**Background**

A supplier of assembly stations to a large car maker needs a compact pneumatic cylinder to clamp, push and sort small parts. The car maker reopens prices every year, and the supplier passes that pressure on. The machine guides the load; the cylinder only drives it.

**Goals**

- Stroke 15 mm, +1/0.
- At 0.5 MPa, drive a load of 110 N outward and 70 N back, friction already deducted.
- Run at 50 to 500 mm/s, and stop a guided load of 2.75 kg at 200 mm/s, or 0.44 kg at 500 mm/s, at both ends of the stroke.
- Signal either end of the stroke to the customer's solid-state magnetic switches. One M3 screw holds each switch, adjustable along the stroke. They trip at 3 mT, 2 mm above their seat.
- Show type and pressure rating, readable with the air fittings in place.
- Price to the buyer: 14 euros at 30,000 a year.

**Constraints**

- Filtered air, 0.05 to 1.0 MPa; proof pressure 1.5 MPa; -10 to 60 °C.
- At most 60 mm long with the rod in, 42 x 42 mm across without switches and fittings, and 160 g.
- Mounting: two ISO 4762 M5 screws, 36 mm apart, centred on the rod's axis, entered from either end with their heads sunk.
- Rod end: M5 internal thread, at least 6 mm long, held by an 8 mm spanner even with the rod in.
- Air: two M5 fittings with 4 mm threads, both on one side.
- The maker is a pneumatics firm with saws, machining centres, lathes, grinding, honing, presses, moulding and assembly. Its suppliers cover castings, extrusions, forgings, sheet metal, rubber, magnets, plating, anodising and printing.

The designer's answer:

**Force against the bolt pattern**

The load is 110 N at 0.5 MPa. A 16 mm bore gives 201 mm² x 0.5 = 100 N before any friction, so it is out. A 20 mm bore gives 314 x 0.5 = 157 N and leaves 47 N for friction and acceleration. A 25 mm bore would be comfortable, but the bolts forbid it. They sit 18 mm from the axis, and a sunk M5 head needs a 9 mm counterbore, whose edge comes to 13.5 mm. A 25 mm bore with a 27 mm seat for its cover also reaches 13.5 mm, and no wall is left. The bore is 20.

The 8 mm spanner needs flats on a rod thicker than 8 mm, so the rod is 10 mm, a common seal size. That leaves 236 mm² in front of the piston, or 118 N back at 0.5 MPa. A return spring would have to deliver its 70 N out of the outward thrust, leaving 87 N, so air drives both ways.

**One block, open at one end**

My first layout is a round tube between two caps. Each cap has to hold an M5 port and grip the tube, about 15 mm apiece. With 15.3 mm of travel, some 16 mm of piston and 4.5 mm of rod, that makes 66 mm against a limit of 60. If the ports go through the side of a thick body instead, they can overlap the cover and the piston. The front cover then ends 11.5 mm deep and the rear wall takes 4 mm, which gives a 46.5 mm body, 51 mm overall.

The body could be bored through and closed by a cover at each end. That fits the length too, but costs a second cover, gasket, ring and groove. The price aim decides for a blind bore. The price of that is a hone that must run out at the bottom, so I cut an undercut 20.4 mm across and 2.4 mm wide there. The rear port opens into it, and the wear ring stops 0.3 mm short of it.

Zinc die casting is tempting at 30,000 a year, but the body's 36 cm³ would weigh about 240 g. Aluminium 6063-T6 gives 98 g. An extruded profile also brings the switch mounting with it for the whole length.

**Where the switch goes**

The switch must slide and clamp on an M3 screw, which asks for a rail with a channel for square nuts. On a flat side, the rail and screw heads would stand 12 mm proud and make 48 mm across. The bolts use only one diagonal, so I cut back a corner on the other, to 13 mm from the axis, and stand the rail there. Over screw heads and label the cylinder is then 36.8 mm across.

The rail's top lies 19.4 mm from the axis. A bonded NdFeB ring magnet of 19 x 13 x 4.5 mm, Br 0.68 T, gives about 5 mT at 21.4 mm. Taken as a point dipole it gives 0.68 T x 679 mm³ / (4π x 21.4³) = 3.7 mT, and the ring's width raises that. Bonded ferrite, with little more than a third of the remanence, would fall below the 3 mT trip level.

With no switch fitted, each screw runs down to the channel's floor and jacks its nut against the lips, so neither gets lost.

**Cover, bearing and seals**

The collar closes the bore and carries the rod. It is turned from 6061-T6, with bearing, seats and grooves in one clamping so that they share an axis. A DIN 472 ring of 22 x 1 holds it; a screwed cover would need a thread in both pieces. The collar has 0.2 mm of end play so that the ring always finds its groove.

The rod runs directly in the collar's hard-anodised bore, over 5.3 mm. A pressed-in bush would last longer under side load, but the machine guides the load and the price is tight. The second support is a split acetal ring on the piston.

Body and collar get 25 microns of hard anodising, which takes 0.025 mm off a hole. The bore is therefore honed to 20.05 and finishes at 20.025. Seals are nitrile, which suits the temperatures: a U-cup on the rod, a narrow two-way ring on the piston and a 17 x 1.5 O-ring on the collar. Neither piston seal nor wear ring crosses a port drilling at any point of the stroke.

**Keeping rod and piston together**

The stops must take ½ x 2.75 x 0.2² = 0.055 J, and as much for 0.44 kg at 500 mm/s. That is little enough to do without rubber bumpers. The outward stop is the harder one: the load pulls on the rod while the magnet holder lands on the collar, so the load's whole blow passes through the joint between rod and piston. I estimate the blow at about 3 kN, still to be tested.

A nut would need a thread, a locking method and a seal. Instead the rod's 6.02 mm stem is pressed into the piston's 6 mm hole, 0.009 to 0.023 mm tight over 7 mm, which also parts the two chambers. Its hollow end is flared into a countersink. The rod's neck, 5.7 mm across, sees 3000 / 25.5 = 118 MPa against about 205 MPa at yield for stainless 304. The weakest section is the lip's root, 12.6 mm² around its 4.5 mm hollow. Alone it would see 239 MPa, which is past that yield, but flaring hardens it and the press fit takes a share. I estimate the lip at 4 kN, to be tested by pulling samples apart and by repeated stops, as every outward stroke brings the blow. If it gives, a 4 mm hollow would lower the 239 MPa to 189. At the retaining ring the groove's side bears on about 32 mm², or 94 MPa, against about 170 MPa at yield for 6063-T6.

Stainless 304 can be flared cold, and it shunts far less of the magnet's field than carbon steel would.

The magnet is brittle, so it sits on a holder whose hub is 0.2 mm longer than the magnet. Staking and blows pass through the hub. Holder and piston each land on a boss 0.5 mm high, so air can reach the face around it.

**Air**

Each port narrows to a 1.5 mm drilling. At 500 mm/s the piston draws 157 cm³/s through 1.77 mm², or 89 m/s, well below sonic speed. Both ports are in one full side face and the label is on the other. Nothing inside needs a cable or hose.

**Putting it together**

Holder, magnet and piston go onto the rod in turn, and the lip is flared. Then come the piston seal and wear ring. This group goes into the greased bore from the front, the collar follows over the rod's ramped tip with its seals fitted, and the ring snaps in. Nuts, screws and label finish it. For service the ring comes out with pliers and all seals can be reached. Rod and piston are replaced as one.

**Against the brief**

- Stroke: met. It is 15.3 mm as drawn, and lengths and coating can take up to 0.3 mm off, which leaves 15.0 with nothing to spare.
- Load: 157 N out and 118 N back before friction. Met if friction stays under 47 N; to be tested.
- Start at 0.05 MPa: to be tested. There are only 16 N outward and 12 N back, and less while a stop boss covers part of the face. If friction exceeds that, the seals need less squeeze.
- Speed, and stopping the loads: to be tested.
- Switching: about 5 mT against 3 by calculation; to be tested on a sample. Reed switches need more and are not promised. Switches at both ends at once must allow sensing points 15.3 mm apart; whether the customer's do is still to be asked.
- Type and rating: met for place, as the label's face is clear of the fittings. The print is still to be drawn.
- Proof pressure: met for strength. The rear wall, 3.5 mm behind its recess, sees about 10 MPa and the ring's groove 1.5 x 314 / 32 = 15 MPa, both far below the body's yield. Leakage to be tested.
- Temperature: met. Nitrile suits the range, and at 60 °C the aluminium piston outgrows the steel stem by only 6 mm x 40 K x 6.3e-6 = 0.0015 mm, against at least 0.009 of press fit.
- Length 51 mm of 60, width 36.8 mm of 42: met.
- Mass: met, with 160 g allowed. I estimate 125 g within a band of 110 to 140, and the drawn volumes point to the top of it.
- Mounting, rod end and ports: met. The screws' 5 mm heads sink into counterbores 7 mm deep at both ends, and the ports have 4 mm of full thread. The rod has 7 mm of full thread, for the 6 asked. With the rod in, its flats stand 4.5 mm clear of the body, so the spanner may be no thicker; the tip's ramp leaves 2.7 mm of them at full width.
- Price: not costed; that must be done against the 14 euros before release. The blind bore, extruded rail, flared joint, plain bearing and standard ring serve it.

Two weak spots remain. The short bearing takes only a few newtons from the side, so a badly aligned guide will wear it. And the counterbores leave 0.8 mm of wall to the side faces. It carries no pressure, but it will dent if the body is dropped. Both stay open: the buyer must say how true the guide runs, and a body 37 mm wide would make that wall 1.3 mm.

design.py (build123d, millimetres) builds the pieces and their assembly, and ends with product, the parts list, where each made piece names the folder of its shop programs. Its other words: bodies: what moves as one, the first standing still; joins: how the copies of a body hold; joints: a tree, each at 0 in the pose drawn; holds_by: the pair that keeps a setting, or hand, or load; flexible: thin and springy; stops: copies that meet at the end of a range; order: each copy with the way it comes from, and how far; show: about six seconds of the product at work; stands: false if it is held, hung or bolted down; mounted: what a wall, door or bench holds; set: formed after fitting; yearly: how many are made in a year; spec: the ratings, loads, sizes and flows of such a product; turn: leaves its place by turning; drives: what moves each axis; tools: tool points with their payload; tolerances: datums, sizes and fits that matter, by piece.

FILE: design.py
"""Compact double-acting air cylinder with a piston magnet and a switch rail: bore 20, stroke 15."""

from math import atan2, cos, degrees, pi, radians, sin, sqrt, tan

from build123d import *


# The pieces on the bore have their Z along it, from the front to the rear.
bore_d = 20
stroke = 15
travel = stroke + 0.3  # the stroke is 15 +1/0; its lengths stray by 0.25 together and the anodising takes 0.05
rod_size = 10
working_mpa, most_mpa = 0.5, 1.0
lead_angle = 30  # ramps that a seal passes
lead_slope = tan(radians(lead_angle))
lead_in = 0.3
edge_break, burr = 0.2, 0.15
m5_d, m5_pitch, m5_core = 5, 0.8, 4.2  # ISO 261 M5 x 0.8: rod end and ports
tap_lead = 1.5 * m5_pitch
drill_point = 140

# Body and collar are drawn as cut. Half of their hard anodising grows outward: 0.025 on a diameter.
anodise_um = 25
coat_room = 0.05  # their fitting holes are cut so much over size, within 0.01, and are H9 once coated

# Body
body_w = 36
body_l = 46.5
corner_d = 47
corner_blend = 0.5
rear_wall = 4
bore_depth = body_l - rear_wall
honed_d = bore_d + coat_room  # honed before the anodising and polished after it, Ra 0.2
undercut_d, undercut_w = 20.4, 2.4  # run-out for the hone, behind the wear ring's track
bore_lead = 0.7
seat_size = 22
seat_d = seat_size + coat_room
seat_depth = 5
groove_at, groove_w, groove_d = 1.6, 1.2, 23.1  # groove for DIN 472 22 x 1: 1.1 H13 x 23 H12 once coated
recess_d, recess_depth = 20, 0.5  # in the rear face
mount_pitch, mount_angle = 36, -45
mount_d, cbore_d = 5.5, 9  # for ISO 4762 M5
cbore_depth = 7  # at both ends
ports_at = (10.5, body_l - 5.5)  # in the left face
port_thread, port_depth, orifice_d = 4, 6.5, 1.5  # full 6H thread for an M5 fitting's stud, left uncoated
port_tapped = port_thread + tap_lead

# Switch rail, its heights measured from the bore's axis
rail_angle = 45
rail_base, rail_floor, rail_lip, rail_top = 13, 15.3, 18.2, 19.4
rail_w, rail_gap = 8, 3.3
channel_w = 5.8  # for JIS B 1163 M3 square nuts
rail_r, lip_r, root_r = 0.8, 0.6, 0.4

# Retaining ring, DIN 472 22 x 1
ring_t, ring_back, ring_offset = 1, 2.5, 0.5
eye_d, lug_d, eye_circle = 2, 4, 18.6
ring_turn = -152
lug_angle = 25  # leaves the pliers room to close the ring below the seat's size

# Collar: air and piston both push it outward, onto the ring
nose_d, nose_at, nose_r = 13, 1, 0.4
flange_at = groove_at + ring_t
flange_end = seat_depth - 0.2  # end play, so that the ring always finds its groove
collar_end = 11.5
collar_play = 0.08  # turned within 0.01: 0.06 to 0.1 of play once both pieces are coated
flange_d = seat_size - collar_play
spigot_d = bore_d - collar_play
bearing_d = rod_size + coat_room
ramp_l = 0.6  # leads the spigot into the bore
relief_d, relief_l = 18.4, 2  # lets the air round collar and piston
gasket_id, gasket_cord = 17, 1.5
gasket_at, gasket_groove_w, gasket_groove_d = 6.1, 2, 17.6
cup_d, cup_w, cup_heel, cup_lip = 14, 2.8, 1.3, 0.6  # U-cup rod seal
cup_at, cup_groove_w = 6.5, 3
cup_groove_d = cup_d + coat_room
lip_squeeze = 0.2
throat_d = 10.5  # lets the air into the rod seal's hollow

# Magnet holder and magnet
stop_d, stop_h = 13, 0.5  # bosses that land on collar and rear wall
holder_at = collar_end + travel
holder_d, holder_l, holder_web, holder_hole = 19.5, 6.4, 2, 6.1
magnet_d, magnet_id, magnet_l = 19, 13, 4.5  # gives 5 mT at 2 above the rail, for switches that trip at 3
magnet_play = 0.2  # the hub takes the staking and the blows, and spares the magnet
hub_d, hub_l = magnet_id - magnet_play, magnet_l + magnet_play
hub_at = holder_l - hub_l
socket_depth = holder_l - holder_web

# Piston, its grooves measured from its front face
piston_at = holder_at + holder_l
piston_l = bore_depth - piston_at
piston_d, piston_hole = 19.7, 6
seal_id, seal_w, seal_waist = 14, 2.3, 1.5  # two-way piston seal
seal_at, seal_groove_w = 1.1, 2.5
wear_d, wear_id, wear_w, wear_gap = 19.9, 18, 2, 1  # its wall is 0.05 under the nominal 1
wear_at, wear_groove_w = 4.4, 2.2
pocket_d, pocket_depth = 10, 1  # room for the staking tool
stake_h = 0.9  # countersunk at 90 degrees for the rod's flare
stake_d = piston_hole + 2 * stake_h

# Piston rod, measured from its tip
rod_play = 0.03  # f8, ground within 0.005: 0.04 to 0.07 of play in the coated bearing
rod_d = rod_size - rod_play
rod_out = 4.5
tip_d = 7.9
flats_af, flats_l = 8, 4.5  # for an ISO 691 spanner of 8
flats_turn = -30
rod_thread, rod_drilled = 7, 10  # full thread and drilled depth
rod_tapped = rod_thread + tap_lead
shoulder_at = rod_out + holder_at + socket_depth
stem_d = piston_hole + 0.02  # ground to IT5, airtight in the piston's H6 hole
neck_d, neck_w = 5.7, 1  # run-out for the grinding wheel
stake_at = rod_out + bore_depth - pocket_depth
flare_at = stake_at - (stake_d - stem_d) / 2  # flare and press fit take the blow that ends the outward stroke
flare_l, flare_rim = 1.8, 0.5  # the lip while straight; how far it stands into the piston's pocket once flared
hollow_d, hollow_depth = 4.5, 2.4  # leaves a lip that an orbital riveter flares with about 1 kN
blank_l = flare_at + flare_l

# Switch screws. With no switch under it, each is run down onto the channel's floor and jacks its nut against the lips.
screws_at = (7.5, 27.5)
m3_d, m3_pitch, screw_l = 3, 0.5, 8
head_d, head_h, head_r = 4.5, 1.7, 1.3
cross_l, cross_w, cross_depth = 2.6, 0.6, 1.3
nut_w, nut_t = 5.5, 2.4  # JIS B 1163 M3

# Label
label_l, label_w, label_r, label_t = 26, 16, 2, 0.1


def body_section():
    """The extruded profile: a square whose corners lie on a circle, one of them cut back to carry the rail."""
    along_rail = (Align.MIN, Align.CENTER)
    with BuildSketch() as section:
        Rectangle(body_w, body_w, rotation=rail_angle)
        Circle(corner_d / 2, mode=Mode.INTERSECT)
        with Locations((rail_base, 0)):
            Rectangle(body_w, corner_d, align=along_rail, mode=Mode.SUBTRACT)
        fillet(section.vertices(), corner_blend)
        with Locations((rail_base, 0)):
            Rectangle(rail_top - rail_base, rail_w, align=along_rail)
        with Locations((rail_floor, 0)):
            Rectangle(rail_lip - rail_floor, channel_w, align=along_rail, mode=Mode.SUBTRACT)
            Rectangle(rail_top - rail_floor, rail_gap, align=along_rail, mode=Mode.SUBTRACT)
        for height, width, radius in (
            (rail_top, rail_w, rail_r),
            (rail_top, rail_gap, lip_r),
            (rail_lip, rail_gap, root_r),
            (rail_lip, channel_w, root_r),
            (rail_floor, channel_w, root_r),
            (rail_base, rail_w, root_r),
        ):
            fillet([v for v in section.vertices() if Vector(v.X, abs(v.Y)) == Vector(height, width / 2)], radius)
    return section.sketch.rotate(Axis.Z, rail_angle)


def make_body():
    front = Plane((0, 0, 0), x_dir=(1, 0, 0), z_dir=(0, 0, -1))
    rear = Plane.XY.offset(body_l)
    left = Plane((-body_w / 2, 0, 0), x_dir=(0, 0, 1), z_dir=(-1, 0, 0))
    section = body_section()
    with BuildPart() as body:
        extrude(section, amount=body_l)
        ends = body.edges().group_by(Axis.Z)
        chamfer(ends[0] + ends[-1], burr)
        # Collar seat and blind bore, each with its lead-in, the ring's groove and the hone's run-out
        with BuildSketch(Plane.XZ):
            Polygon(
                (0, 0),
                (seat_d / 2 + lead_in * lead_slope, 0),
                (seat_d / 2, lead_in),
                (seat_d / 2, seat_depth),
                (honed_d / 2 + bore_lead * lead_slope, seat_depth),
                (honed_d / 2, seat_depth + bore_lead),
                (honed_d / 2, bore_depth),
                (0, bore_depth),
                align=None,
            )
            with Locations((0, groove_at)):
                Rectangle(groove_d / 2, groove_w, align=Align.MIN)
            with Locations((0, bore_depth - undercut_w)):
                Rectangle(undercut_d / 2, undercut_w, align=Align.MIN)
        revolve(axis=Axis.Z, mode=Mode.SUBTRACT)
        with Locations(rear):
            Hole(recess_d / 2, recess_depth)
        # Mounting holes, counterbored from both ends
        for face, angle in ((front, -mount_angle), (rear, mount_angle)):
            with Locations(face), PolarLocations(mount_pitch / 2, 2, angle):
                CounterBoreHole(mount_d / 2, cbore_d / 2, cbore_depth)
        mouths = body.edges().filter_by(GeomType.CIRCLE).filter_by(lambda e: abs(e.radius - cbore_d / 2) < 0.01).group_by(Axis.Z)
        chamfer(mouths[0] + mouths[-1], lead_in)
        # Air ports
        with Locations(left), Locations(*[(at, 0) for at in ports_at]):
            CounterSinkHole(m5_d / 2, m5_d / 2 + edge_break, port_tapped, 90)
            Hole(m5_core / 2, port_depth)
            Hole(orifice_d / 2, body_w / 2)
    return body.part


def make_collar():
    """Its origin lies in the body's front face."""
    step_at = collar_end - relief_l
    with BuildPart() as collar:
        with BuildSketch(Plane.XZ) as half:
            Polygon(
                (bearing_d / 2, nose_at),
                (nose_d / 2, nose_at),
                (nose_d / 2, flange_at),
                (flange_d / 2, flange_at),
                (flange_d / 2, flange_end),
                (spigot_d / 2, flange_end),
                (spigot_d / 2, step_at - ramp_l),
                (spigot_d / 2 - ramp_l * lead_slope, step_at),
                (relief_d / 2, step_at),
                (relief_d / 2, collar_end),
                (throat_d / 2, collar_end),
                (throat_d / 2, cup_at),
                (bearing_d / 2, cup_at),
                align=None,
            )
            chamfer(half.vertices().group_by(Axis.Y)[0], edge_break)
            chamfer(half.vertices().group_by(Axis.X)[-1], edge_break)
            chamfer(half.vertices().group_by(Axis.Y)[-1], lead_in)
            fillet(half.vertices().sort_by_distance((nose_d / 2, flange_at))[0], nose_r)
            # Grooves for the tube gasket and the rod seal
            with Locations((gasket_groove_d / 2, gasket_at)):
                Rectangle(bore_d / 2, gasket_groove_w, align=Align.MIN, mode=Mode.SUBTRACT)
            with Locations((0, cup_at)):
                Rectangle(cup_groove_d / 2, cup_groove_w, align=Align.MIN, mode=Mode.SUBTRACT)
        revolve(axis=Axis.Z)
    return collar.part


def make_piston_rod(staked=True):
    """The stem's end is drilled to a thin lip, which stands straight until it is flared into the piston's countersink."""
    r, head, hollow = stem_d / 2, stake_d / 2, hollow_d / 2
    hollow_at = blank_l - hollow_depth
    point_slope = tan(radians(drill_point / 2))
    if staked:
        knee_at = flare_at + (r - hollow) * tan(radians(45 / 2))
        lip = [(r, flare_at), (head, stake_at), (head - flare_rim, stake_at + flare_rim), (hollow, knee_at)]
    else:
        lip = [(r, blank_l - lead_in), (r - lead_in * lead_slope, blank_l), (hollow, blank_l)]
    with BuildPart() as rod:
        with BuildSketch(Plane.XZ):
            Polygon(
                (0, 0),
                (tip_d / 2, 0),
                (rod_d / 2, (rod_d - tip_d) / 2 / lead_slope),
                (rod_d / 2, shoulder_at - lead_in),
                (rod_d / 2 - lead_in, shoulder_at),
                (neck_d / 2, shoulder_at),
                (neck_d / 2, shoulder_at + neck_w),
                (r, shoulder_at + neck_w),
                *lip,
                (hollow, hollow_at),
                (0, hollow_at - hollow / point_slope),
                align=None,
            )
        revolve(axis=Axis.Z)
        # Spanner flats, which run out at 45 degrees to spare the rod seal
        run_out = rod_size - flats_af
        with BuildSketch(Plane.YZ):
            with Locations((flats_af / 2, 0)):
                Polygon((0, 0), (run_out, 0), (run_out, flats_l + run_out), (0, flats_l), align=None)
            mirror(about=Plane.YZ)
        extrude(amount=rod_size, both=True, mode=Mode.SUBTRACT)
        # Tapped end, countersunk
        with BuildSketch(Plane.XZ):
            Polygon(
                (0, 0),
                (m5_d / 2 + burr, 0),
                (m5_d / 2, burr),
                (m5_d / 2, rod_tapped),
                (m5_core / 2, rod_tapped),
                (m5_core / 2, rod_drilled),
                (0, rod_drilled + m5_core / 2 / point_slope),
                align=None,
            )
        revolve(axis=Axis.Z, mode=Mode.SUBTRACT)
    return rod.part


def make_magnet_holder():
    with BuildPart() as holder:
        with BuildSketch(Plane.XZ) as half:
            Polygon(
                (rod_size / 2, 0),
                (stop_d / 2, 0),
                (stop_d / 2 + stop_h, stop_h),
                (holder_d / 2, stop_h),
                (holder_d / 2, hub_at),
                (hub_d / 2, hub_at),
                (hub_d / 2, holder_l),
                (holder_hole / 2, holder_l),
                (holder_hole / 2, socket_depth),
                (rod_size / 2, socket_depth),
                align=None,
            )
            chamfer(half.vertices().group_by(Axis.X)[-1], lead_in)
            chamfer(half.vertices().group_by(Axis.X)[0], lead_in)
            for corner in ((rod_size / 2, 0), (hub_d / 2, holder_l)):
                chamfer(half.vertices().sort_by_distance(corner)[0], lead_in)
        revolve(axis=Axis.Z)
    return holder.part


def make_piston():
    back = piston_l - stop_h
    pocket_floor = piston_l - pocket_depth
    with BuildPart() as piston:
        with BuildSketch(Plane.XZ) as half:
            Polygon(
                (piston_hole / 2, 0),
                (piston_d / 2, 0),
                (piston_d / 2, piston_l - relief_l),
                (relief_d / 2, piston_l - relief_l + (piston_d - relief_d) / 2),
                (relief_d / 2, back),
                (stop_d / 2 + stop_h, back),
                (stop_d / 2, piston_l),
                (pocket_d / 2, piston_l),
                (pocket_d / 2, pocket_floor),
                (stake_d / 2, pocket_floor),
                (piston_hole / 2, pocket_floor - stake_h),
                align=None,
            )
            chamfer(half.vertices().group_by(Axis.Y)[0], lead_in)
            chamfer(half.vertices().sort_by_distance((relief_d / 2, back))[0], lead_in)
            # Grooves for the piston seal and the wear ring
            for root_d, at, width in ((seal_id, seal_at, seal_groove_w), (wear_id, wear_at, wear_groove_w)):
                with Locations((root_d / 2, at)):
                    Rectangle(bore_d / 2, width, align=Align.MIN, mode=Mode.SUBTRACT)
        revolve(axis=Axis.Z)
    return piston.part


def make_label():
    with BuildPart() as label:
        with BuildSketch():
            RectangleRounded(label_w, label_l, label_r)
        extrude(amount=label_t)
    return label.part


def make_ring_magnet():
    with BuildPart() as magnet:
        with BuildSketch():
            Circle(magnet_d / 2)
            Circle(magnet_id / 2, mode=Mode.SUBTRACT)
        extrude(amount=magnet_l)
        chamfer(magnet.edges().filter_by(GeomType.CIRCLE), lead_in)
    return magnet.part


def make_wear_ring():
    with BuildPart() as ring:
        with BuildSketch():
            Circle(wear_d / 2)
            Circle(wear_id / 2, mode=Mode.SUBTRACT)
            Rectangle(wear_gap, wear_d, align=(Align.CENTER, Align.MAX), mode=Mode.SUBTRACT)
        extrude(amount=wear_w)
    return ring.part


def make_piston_seal():
    """Two beads and a waist, drawn free: the outer bead stands into the bore's wall by its squeeze."""
    inner, outer = seal_id / 2, bore_d / 2 + 2 * lip_squeeze
    with BuildPart() as seal:
        with BuildSketch(Plane.XZ):
            with Locations(((inner + outer) / 2, 0)):
                SlotOverall(outer - inner, seal_w)
                with GridLocations(0, 2 * seal_waist, 1, 2):
                    Circle(seal_waist / 2, mode=Mode.SUBTRACT)
        revolve(axis=Axis.Z)
    return seal.part


def make_rod_seal():
    """A U-cup, open toward the pressure and drawn free: its lips stand into rod and groove by their squeeze."""
    inner, outer = rod_size / 2, cup_d / 2
    with BuildPart() as seal:
        with BuildSketch(Plane.XZ):
            Polygon(
                (inner, 0),
                (outer, 0),
                (outer, cup_heel),
                (outer + lip_squeeze, cup_w),
                (outer + lip_squeeze - cup_lip, cup_w),
                (outer - lip_squeeze - cup_lip, cup_heel),
                (inner + lip_squeeze + cup_lip, cup_heel),
                (inner - lip_squeeze + cup_lip, cup_w),
                (inner - lip_squeeze, cup_w),
                (inner, cup_heel),
                align=None,
            )
        revolve(axis=Axis.Z)
    return seal.part


def make_tube_gasket():
    with BuildPart() as gasket:
        Torus((gasket_id + gasket_cord) / 2, gasket_cord / 2)
    return gasket.part


def make_retaining_ring():
    """As it sits in its groove, with its eyes toward -Y."""
    gap = groove_d * tan(radians(lug_angle))
    eyes = PolarLocations(eye_circle / 2, 2, -90 - lug_angle, 2 * lug_angle, endpoint=True).locations
    with BuildPart() as ring:
        with BuildSketch():
            Circle(groove_d / 2)
            with Locations((0, -ring_offset)):
                Circle(groove_d / 2 - ring_back + ring_offset, mode=Mode.SUBTRACT)
            Polygon((0, 0), (-gap, -groove_d), (gap, -groove_d), align=None, mode=Mode.SUBTRACT)
            with Locations(*eyes):
                Circle(lug_d / 2)
                Circle(eye_d / 2, mode=Mode.SUBTRACT)
        extrude(amount=ring_t)
    return ring.part


def make_switch_screw():
    with BuildPart() as screw:
        with BuildSketch():
            Circle(head_d / 2)
        extrude(amount=head_h)
        fillet(screw.edges().sort_by(Axis.Z)[-1], head_r)
        with BuildSketch():
            Circle(m3_d / 2)
        extrude(amount=-screw_l)
        chamfer(screw.edges().sort_by(Axis.Z)[0], lead_in)
        # Cross recess
        for plane in (Plane.XZ, Plane.YZ):
            with BuildSketch(plane), Locations((0, head_h)):
                Polygon((cross_l / 2, 0), (-cross_l / 2, 0), (-cross_w / 2, -cross_depth), (cross_w / 2, -cross_depth), align=None)
            extrude(amount=cross_w / 2, both=True, mode=Mode.SUBTRACT)
    return screw.part


def make_rail_nut():
    with BuildPart() as nut:
        with BuildSketch():
            Rectangle(nut_w, nut_w)
        extrude(amount=nut_t)
        chamfer(nut.edges().group_by(Axis.Z)[-1], edge_break)
        Hole(m3_d / 2)
    return nut.part


heel = sqrt(corner_d**2 - body_w**2) / 2
head_at = rail_floor + screw_l
head_rim = Vector(head_at + head_h - head_r, head_d / 2 - head_r).rotate(Axis.Z, rail_angle)
lean = atan2(head_rim.Y + head_r - body_w / 2, head_rim.X + heel)
axis_z = body_w / 2 * cos(lean) + heel * sin(lean)
lying = Location((0, 0, axis_z), (0, -degrees(lean), 0)) * Rot(-90, 0, 0)


def on_axis(depth, turn=0):
    """A place on the bore's axis, so deep behind the front face."""
    return lying * Location((0, 0, depth), (0, 0, turn))


def on_rail(depth, height):
    """A place in the rail's middle plane, with Z pointing away from the bore."""
    return on_axis(depth, rail_angle) * Location((height, 0, 0), (0, 90, 0))


def point(depth, left=0):
    """A point so deep behind the front face, and so far from the axis toward the ports."""
    return list((on_axis(depth) * Pos(-left, 0, 0)).position)


if __name__ == "__main__":
    switch_screw, rail_nut = make_switch_screw(), make_rail_nut()
    assembly = Compound(children=[
        on_axis(0) * make_body(),  # Body-1
        on_axis(0) * make_collar(),  # Collar-1
        on_axis(cup_at) * make_rod_seal(),  # Rod seal-1
        on_axis(gasket_at + gasket_groove_w / 2) * make_tube_gasket(),  # Tube gasket-1
        on_axis(flange_at - ring_t, ring_turn) * make_retaining_ring(),  # Retaining ring-1
        on_axis(-rod_out, flats_turn) * make_piston_rod(),  # Piston rod-1
        on_axis(holder_at) * make_magnet_holder(),  # Magnet holder-1
        on_axis(holder_at + hub_at) * make_ring_magnet(),  # Ring magnet-1
        on_axis(piston_at) * make_piston(),  # Piston-1
        on_axis(piston_at + seal_at + seal_groove_w / 2) * make_piston_seal(),  # Piston seal-1
        on_axis(piston_at + wear_at + (wear_groove_w - wear_w) / 2) * make_wear_ring(),  # Wear ring-1
        *[on_rail(at, rail_lip - nut_t) * rail_nut for at in screws_at],  # Rail nut
        *[on_rail(at, head_at) * switch_screw for at in screws_at],  # Switch screw
        on_axis(body_l / 2) * Location((0, -body_w / 2, 0), (90, 0, 0)) * make_label(),  # Label-1
    ])

forward, backward = [0, -1, 0], [0, 1, 0]
off_rail = list(Plane(on_rail(0, 0)).z_dir)
piston_area = pi * bore_d**2 / 4
thrust, most_thrust = round(working_mpa * piston_area), round(most_mpa * piston_area)
port_mouth = body_w / 2 - 1

product = {
    "name": "Compact air cylinder, bore 20, stroke 15",
    "yearly": 30000,
    "pieces": {
        "Body": {"folder": "body", "material": "aluminium 6063-T6", "finish": "anodised aluminium"},
        "Collar": {"folder": "collar", "material": "aluminium 6061-T6", "finish": "dark grey anodised aluminium"},
        "Piston rod": {"folder": "piston_rod", "material": "stainless steel 304", "finish": "polished stainless steel", "set": True},
        "Piston": {"folder": "piston", "material": "aluminium 6061-T6", "finish": "aluminium"},
        "Magnet holder": {"folder": "magnet_holder", "material": "aluminium 6061-T6", "finish": "aluminium"},
        "Label": {"folder": "label", "material": "PET", "finish": "#a4a4aa plastic"},
        "Ring magnet": {
            "bought": f"bonded NdFeB ring magnet {magnet_d} x {magnet_id} x {magnet_l}, Br 0.68 T, axially magnetised, epoxy coated",
            "material": "bonded NdFeB", "finish": "dark grey paint", "grams": 4,
        },
        "Wear ring": {"bought": "split acetal wear ring 20 x 18 x 2", "material": "acetal (POM)", "finish": "white plastic", "flexible": True},
        "Piston seal": {"bought": "NBR double-acting pneumatic piston seal 20 x 14 x 2.3", "material": "rubber NBR", "finish": "black rubber"},
        "Rod seal": {"bought": "NBR pneumatic U-cup rod lip seal 10 x 14 x 2.8", "material": "rubber NBR", "finish": "black rubber"},
        "Tube gasket": {"bought": f"ORING {gasket_id}x{gasket_cord}", "material": "rubber NBR", "finish": "black rubber"},
        "Retaining ring": {"bought": "DIN 472 internal circlip 22 x 1, phosphated", "material": "spring steel", "finish": "blackened steel", "flexible": True},
        "Switch screw": {
            "bought": "M3 x 8 screw with small pan head and cross recess, nickel plated", "material": "steel", "finish": "nickel",
            "threads": [{"male": True, "d": m3_d, "pitch": m3_pitch, "from": [0, 0, 0], "to": [0, 0, -screw_l]}],
        },
        "Rail nut": {
            "bought": "JIS B 1163 square nut M3, zinc plated", "material": "steel", "finish": "zinc steel",
            "threads": [{"male": False, "d": m3_d, "pitch": m3_pitch, "from": [0, 0, 0], "to": [0, 0, nut_t]}],
        },
    },
    "bodies": {
        "body": ["Body-1"],
        "rod": ["Piston rod-1", "Magnet holder-1", "Ring magnet-1", "Piston-1", "Piston seal-1", "Wear ring-1"],
    },
    "joins": [
        ["Piston rod-1", "Piston-1", "press"],
        ["Piston rod-1", "Piston-1", "stake"],
        ["Label-1", "Body-1", "glue"],
    ],
    # The stem's press fit parts the two chambers, and stays tight only within these bands
    "tolerances": {
        "Piston": {"features": [{"at": [piston_hole / 2, 0, piston_l / 2], "size": "H6"}]},
        "Piston rod": {"features": [{"at": [stem_d / 2, 0, (shoulder_at + flare_at) / 2], "size": "js5"}]},
    },
    # The air drives the slide. Nothing clocks the rod: it can be turned against the friction of its seals.
    # It turns without end; the range gives one whole turn
    "joints": [
        {"name": "rod", "type": "turn-slide", "on": "body", "moves": "rod", "at": point(0), "axis": forward,
         "range": {"slide": [0, travel], "turn": [-180, 180]}, "holds_by": ["Piston seal-1", "Body-1"]},
    ],
    "stops": [
        {"joint": "rod.slide", "at": 0, "between": ["Piston-1", "Body-1"]},
        {"joint": "rod.slide", "at": travel, "between": ["Magnet holder-1", "Collar-1"]},
    ],
    # Supply: air at 0.05 to 1.0 MPa from the host's five-port valve. The rear port extends, the front port retracts.
    # The forces are those of the outward stroke at 0.5 and 1.0 MPa, before friction; the return gives three quarters
    "drives": [{"joint": "rod.slide", "by": ["Body-1", "Piston-1"], "rated": thrust, "peak": most_thrust, "speed": 500, "brake": False}],
    "tools": [{"on": "Piston rod-1", "at": point(-rod_out), "payload_kg": 2.75}],
    # Seals, bore and rod are greased as they go in; the rod's lip is flared once the piston is pressed home.
    "order": [
        {"group": "piston and rod", "steps": [
            {"put": ["Piston rod-1"]},
            {"put": ["Magnet holder-1"], "from": backward, "travel": 20},
            {"put": ["Ring magnet-1"], "from": backward, "travel": 28},
            {"put": ["Piston-1"], "from": backward, "travel": 34},
            {"put": ["Piston seal-1"], "from": backward, "travel": 48},
            {"put": ["Wear ring-1"], "from": backward, "travel": 52},
        ]},
        {"group": "collar", "steps": [
            {"put": ["Collar-1"]},
            {"put": ["Rod seal-1"], "from": backward, "travel": 12},
            {"put": ["Tube gasket-1"], "from": backward, "travel": 20},
        ]},
        {"put": ["Body-1"]},
        {"put": ["@piston and rod"], "from": forward, "travel": 100},
        {"put": ["@collar"], "from": forward, "travel": 140},
        {"put": ["Retaining ring-1"], "from": forward, "travel": 150},
        {"put": ["Rail nut-1", "Rail nut-2"], "from": forward, "travel": 40},
        {"put": ["Switch screw-1", "Switch screw-2"], "from": off_rail, "travel": 12},
        {"put": ["Label-1"], "from": [0, 0, 1], "travel": 10},
    ],
    "show": [
        {"move": {"rod.slide": travel}, "seconds": 1.4},
        {"move": {"rod.slide": travel}, "seconds": 0.6},
        {"move": {"rod.slide": 0}, "seconds": 1.4},
        *[{"move": {"rod.slide": to}, "seconds": 0.65} for to in (travel, 0, travel, 0)],
    ],
    "stands": False,  # at work it is bolted to its machine
    "mounted": ["Body-1"],
    "spec": {
        "size": [None, body_l + rod_out, None],
        "grams": 125,  # estimate: 110 to 140
        "mates": [["Piston rod-1", "M5"], ["Body-1", "M5"], ["Body-1", f"PCD {mount_pitch}"]],
        "work": [{"drive": "rod.slide", "by": "fluid", "out": "rod.slide", "travel": stroke, "newtons": 110, "rated": thrust}],
        "loads": [
            {"in": "Body-1", "bar": 10 * most_mpa},
            {"joint": "rod.slide", "newtons": most_thrust},
            {"on": "Piston rod-1", "newtons": most_thrust, "way": backward, "at": point(-rod_out)},
        ],
        "flows": [
            {"of": "air", "bar": 10 * most_mpa, "in": point(ports_at[0], port_mouth), "out": point(collar_end + stroke / 2, (bore_d + rod_size) / 4), "bore": orifice_d},
            {"of": "air", "bar": 10 * most_mpa, "in": point(ports_at[1], port_mouth), "out": point(bore_depth - stop_h, -(bore_d + relief_d) / 4), "bore": orifice_d},
        ],
    },
}
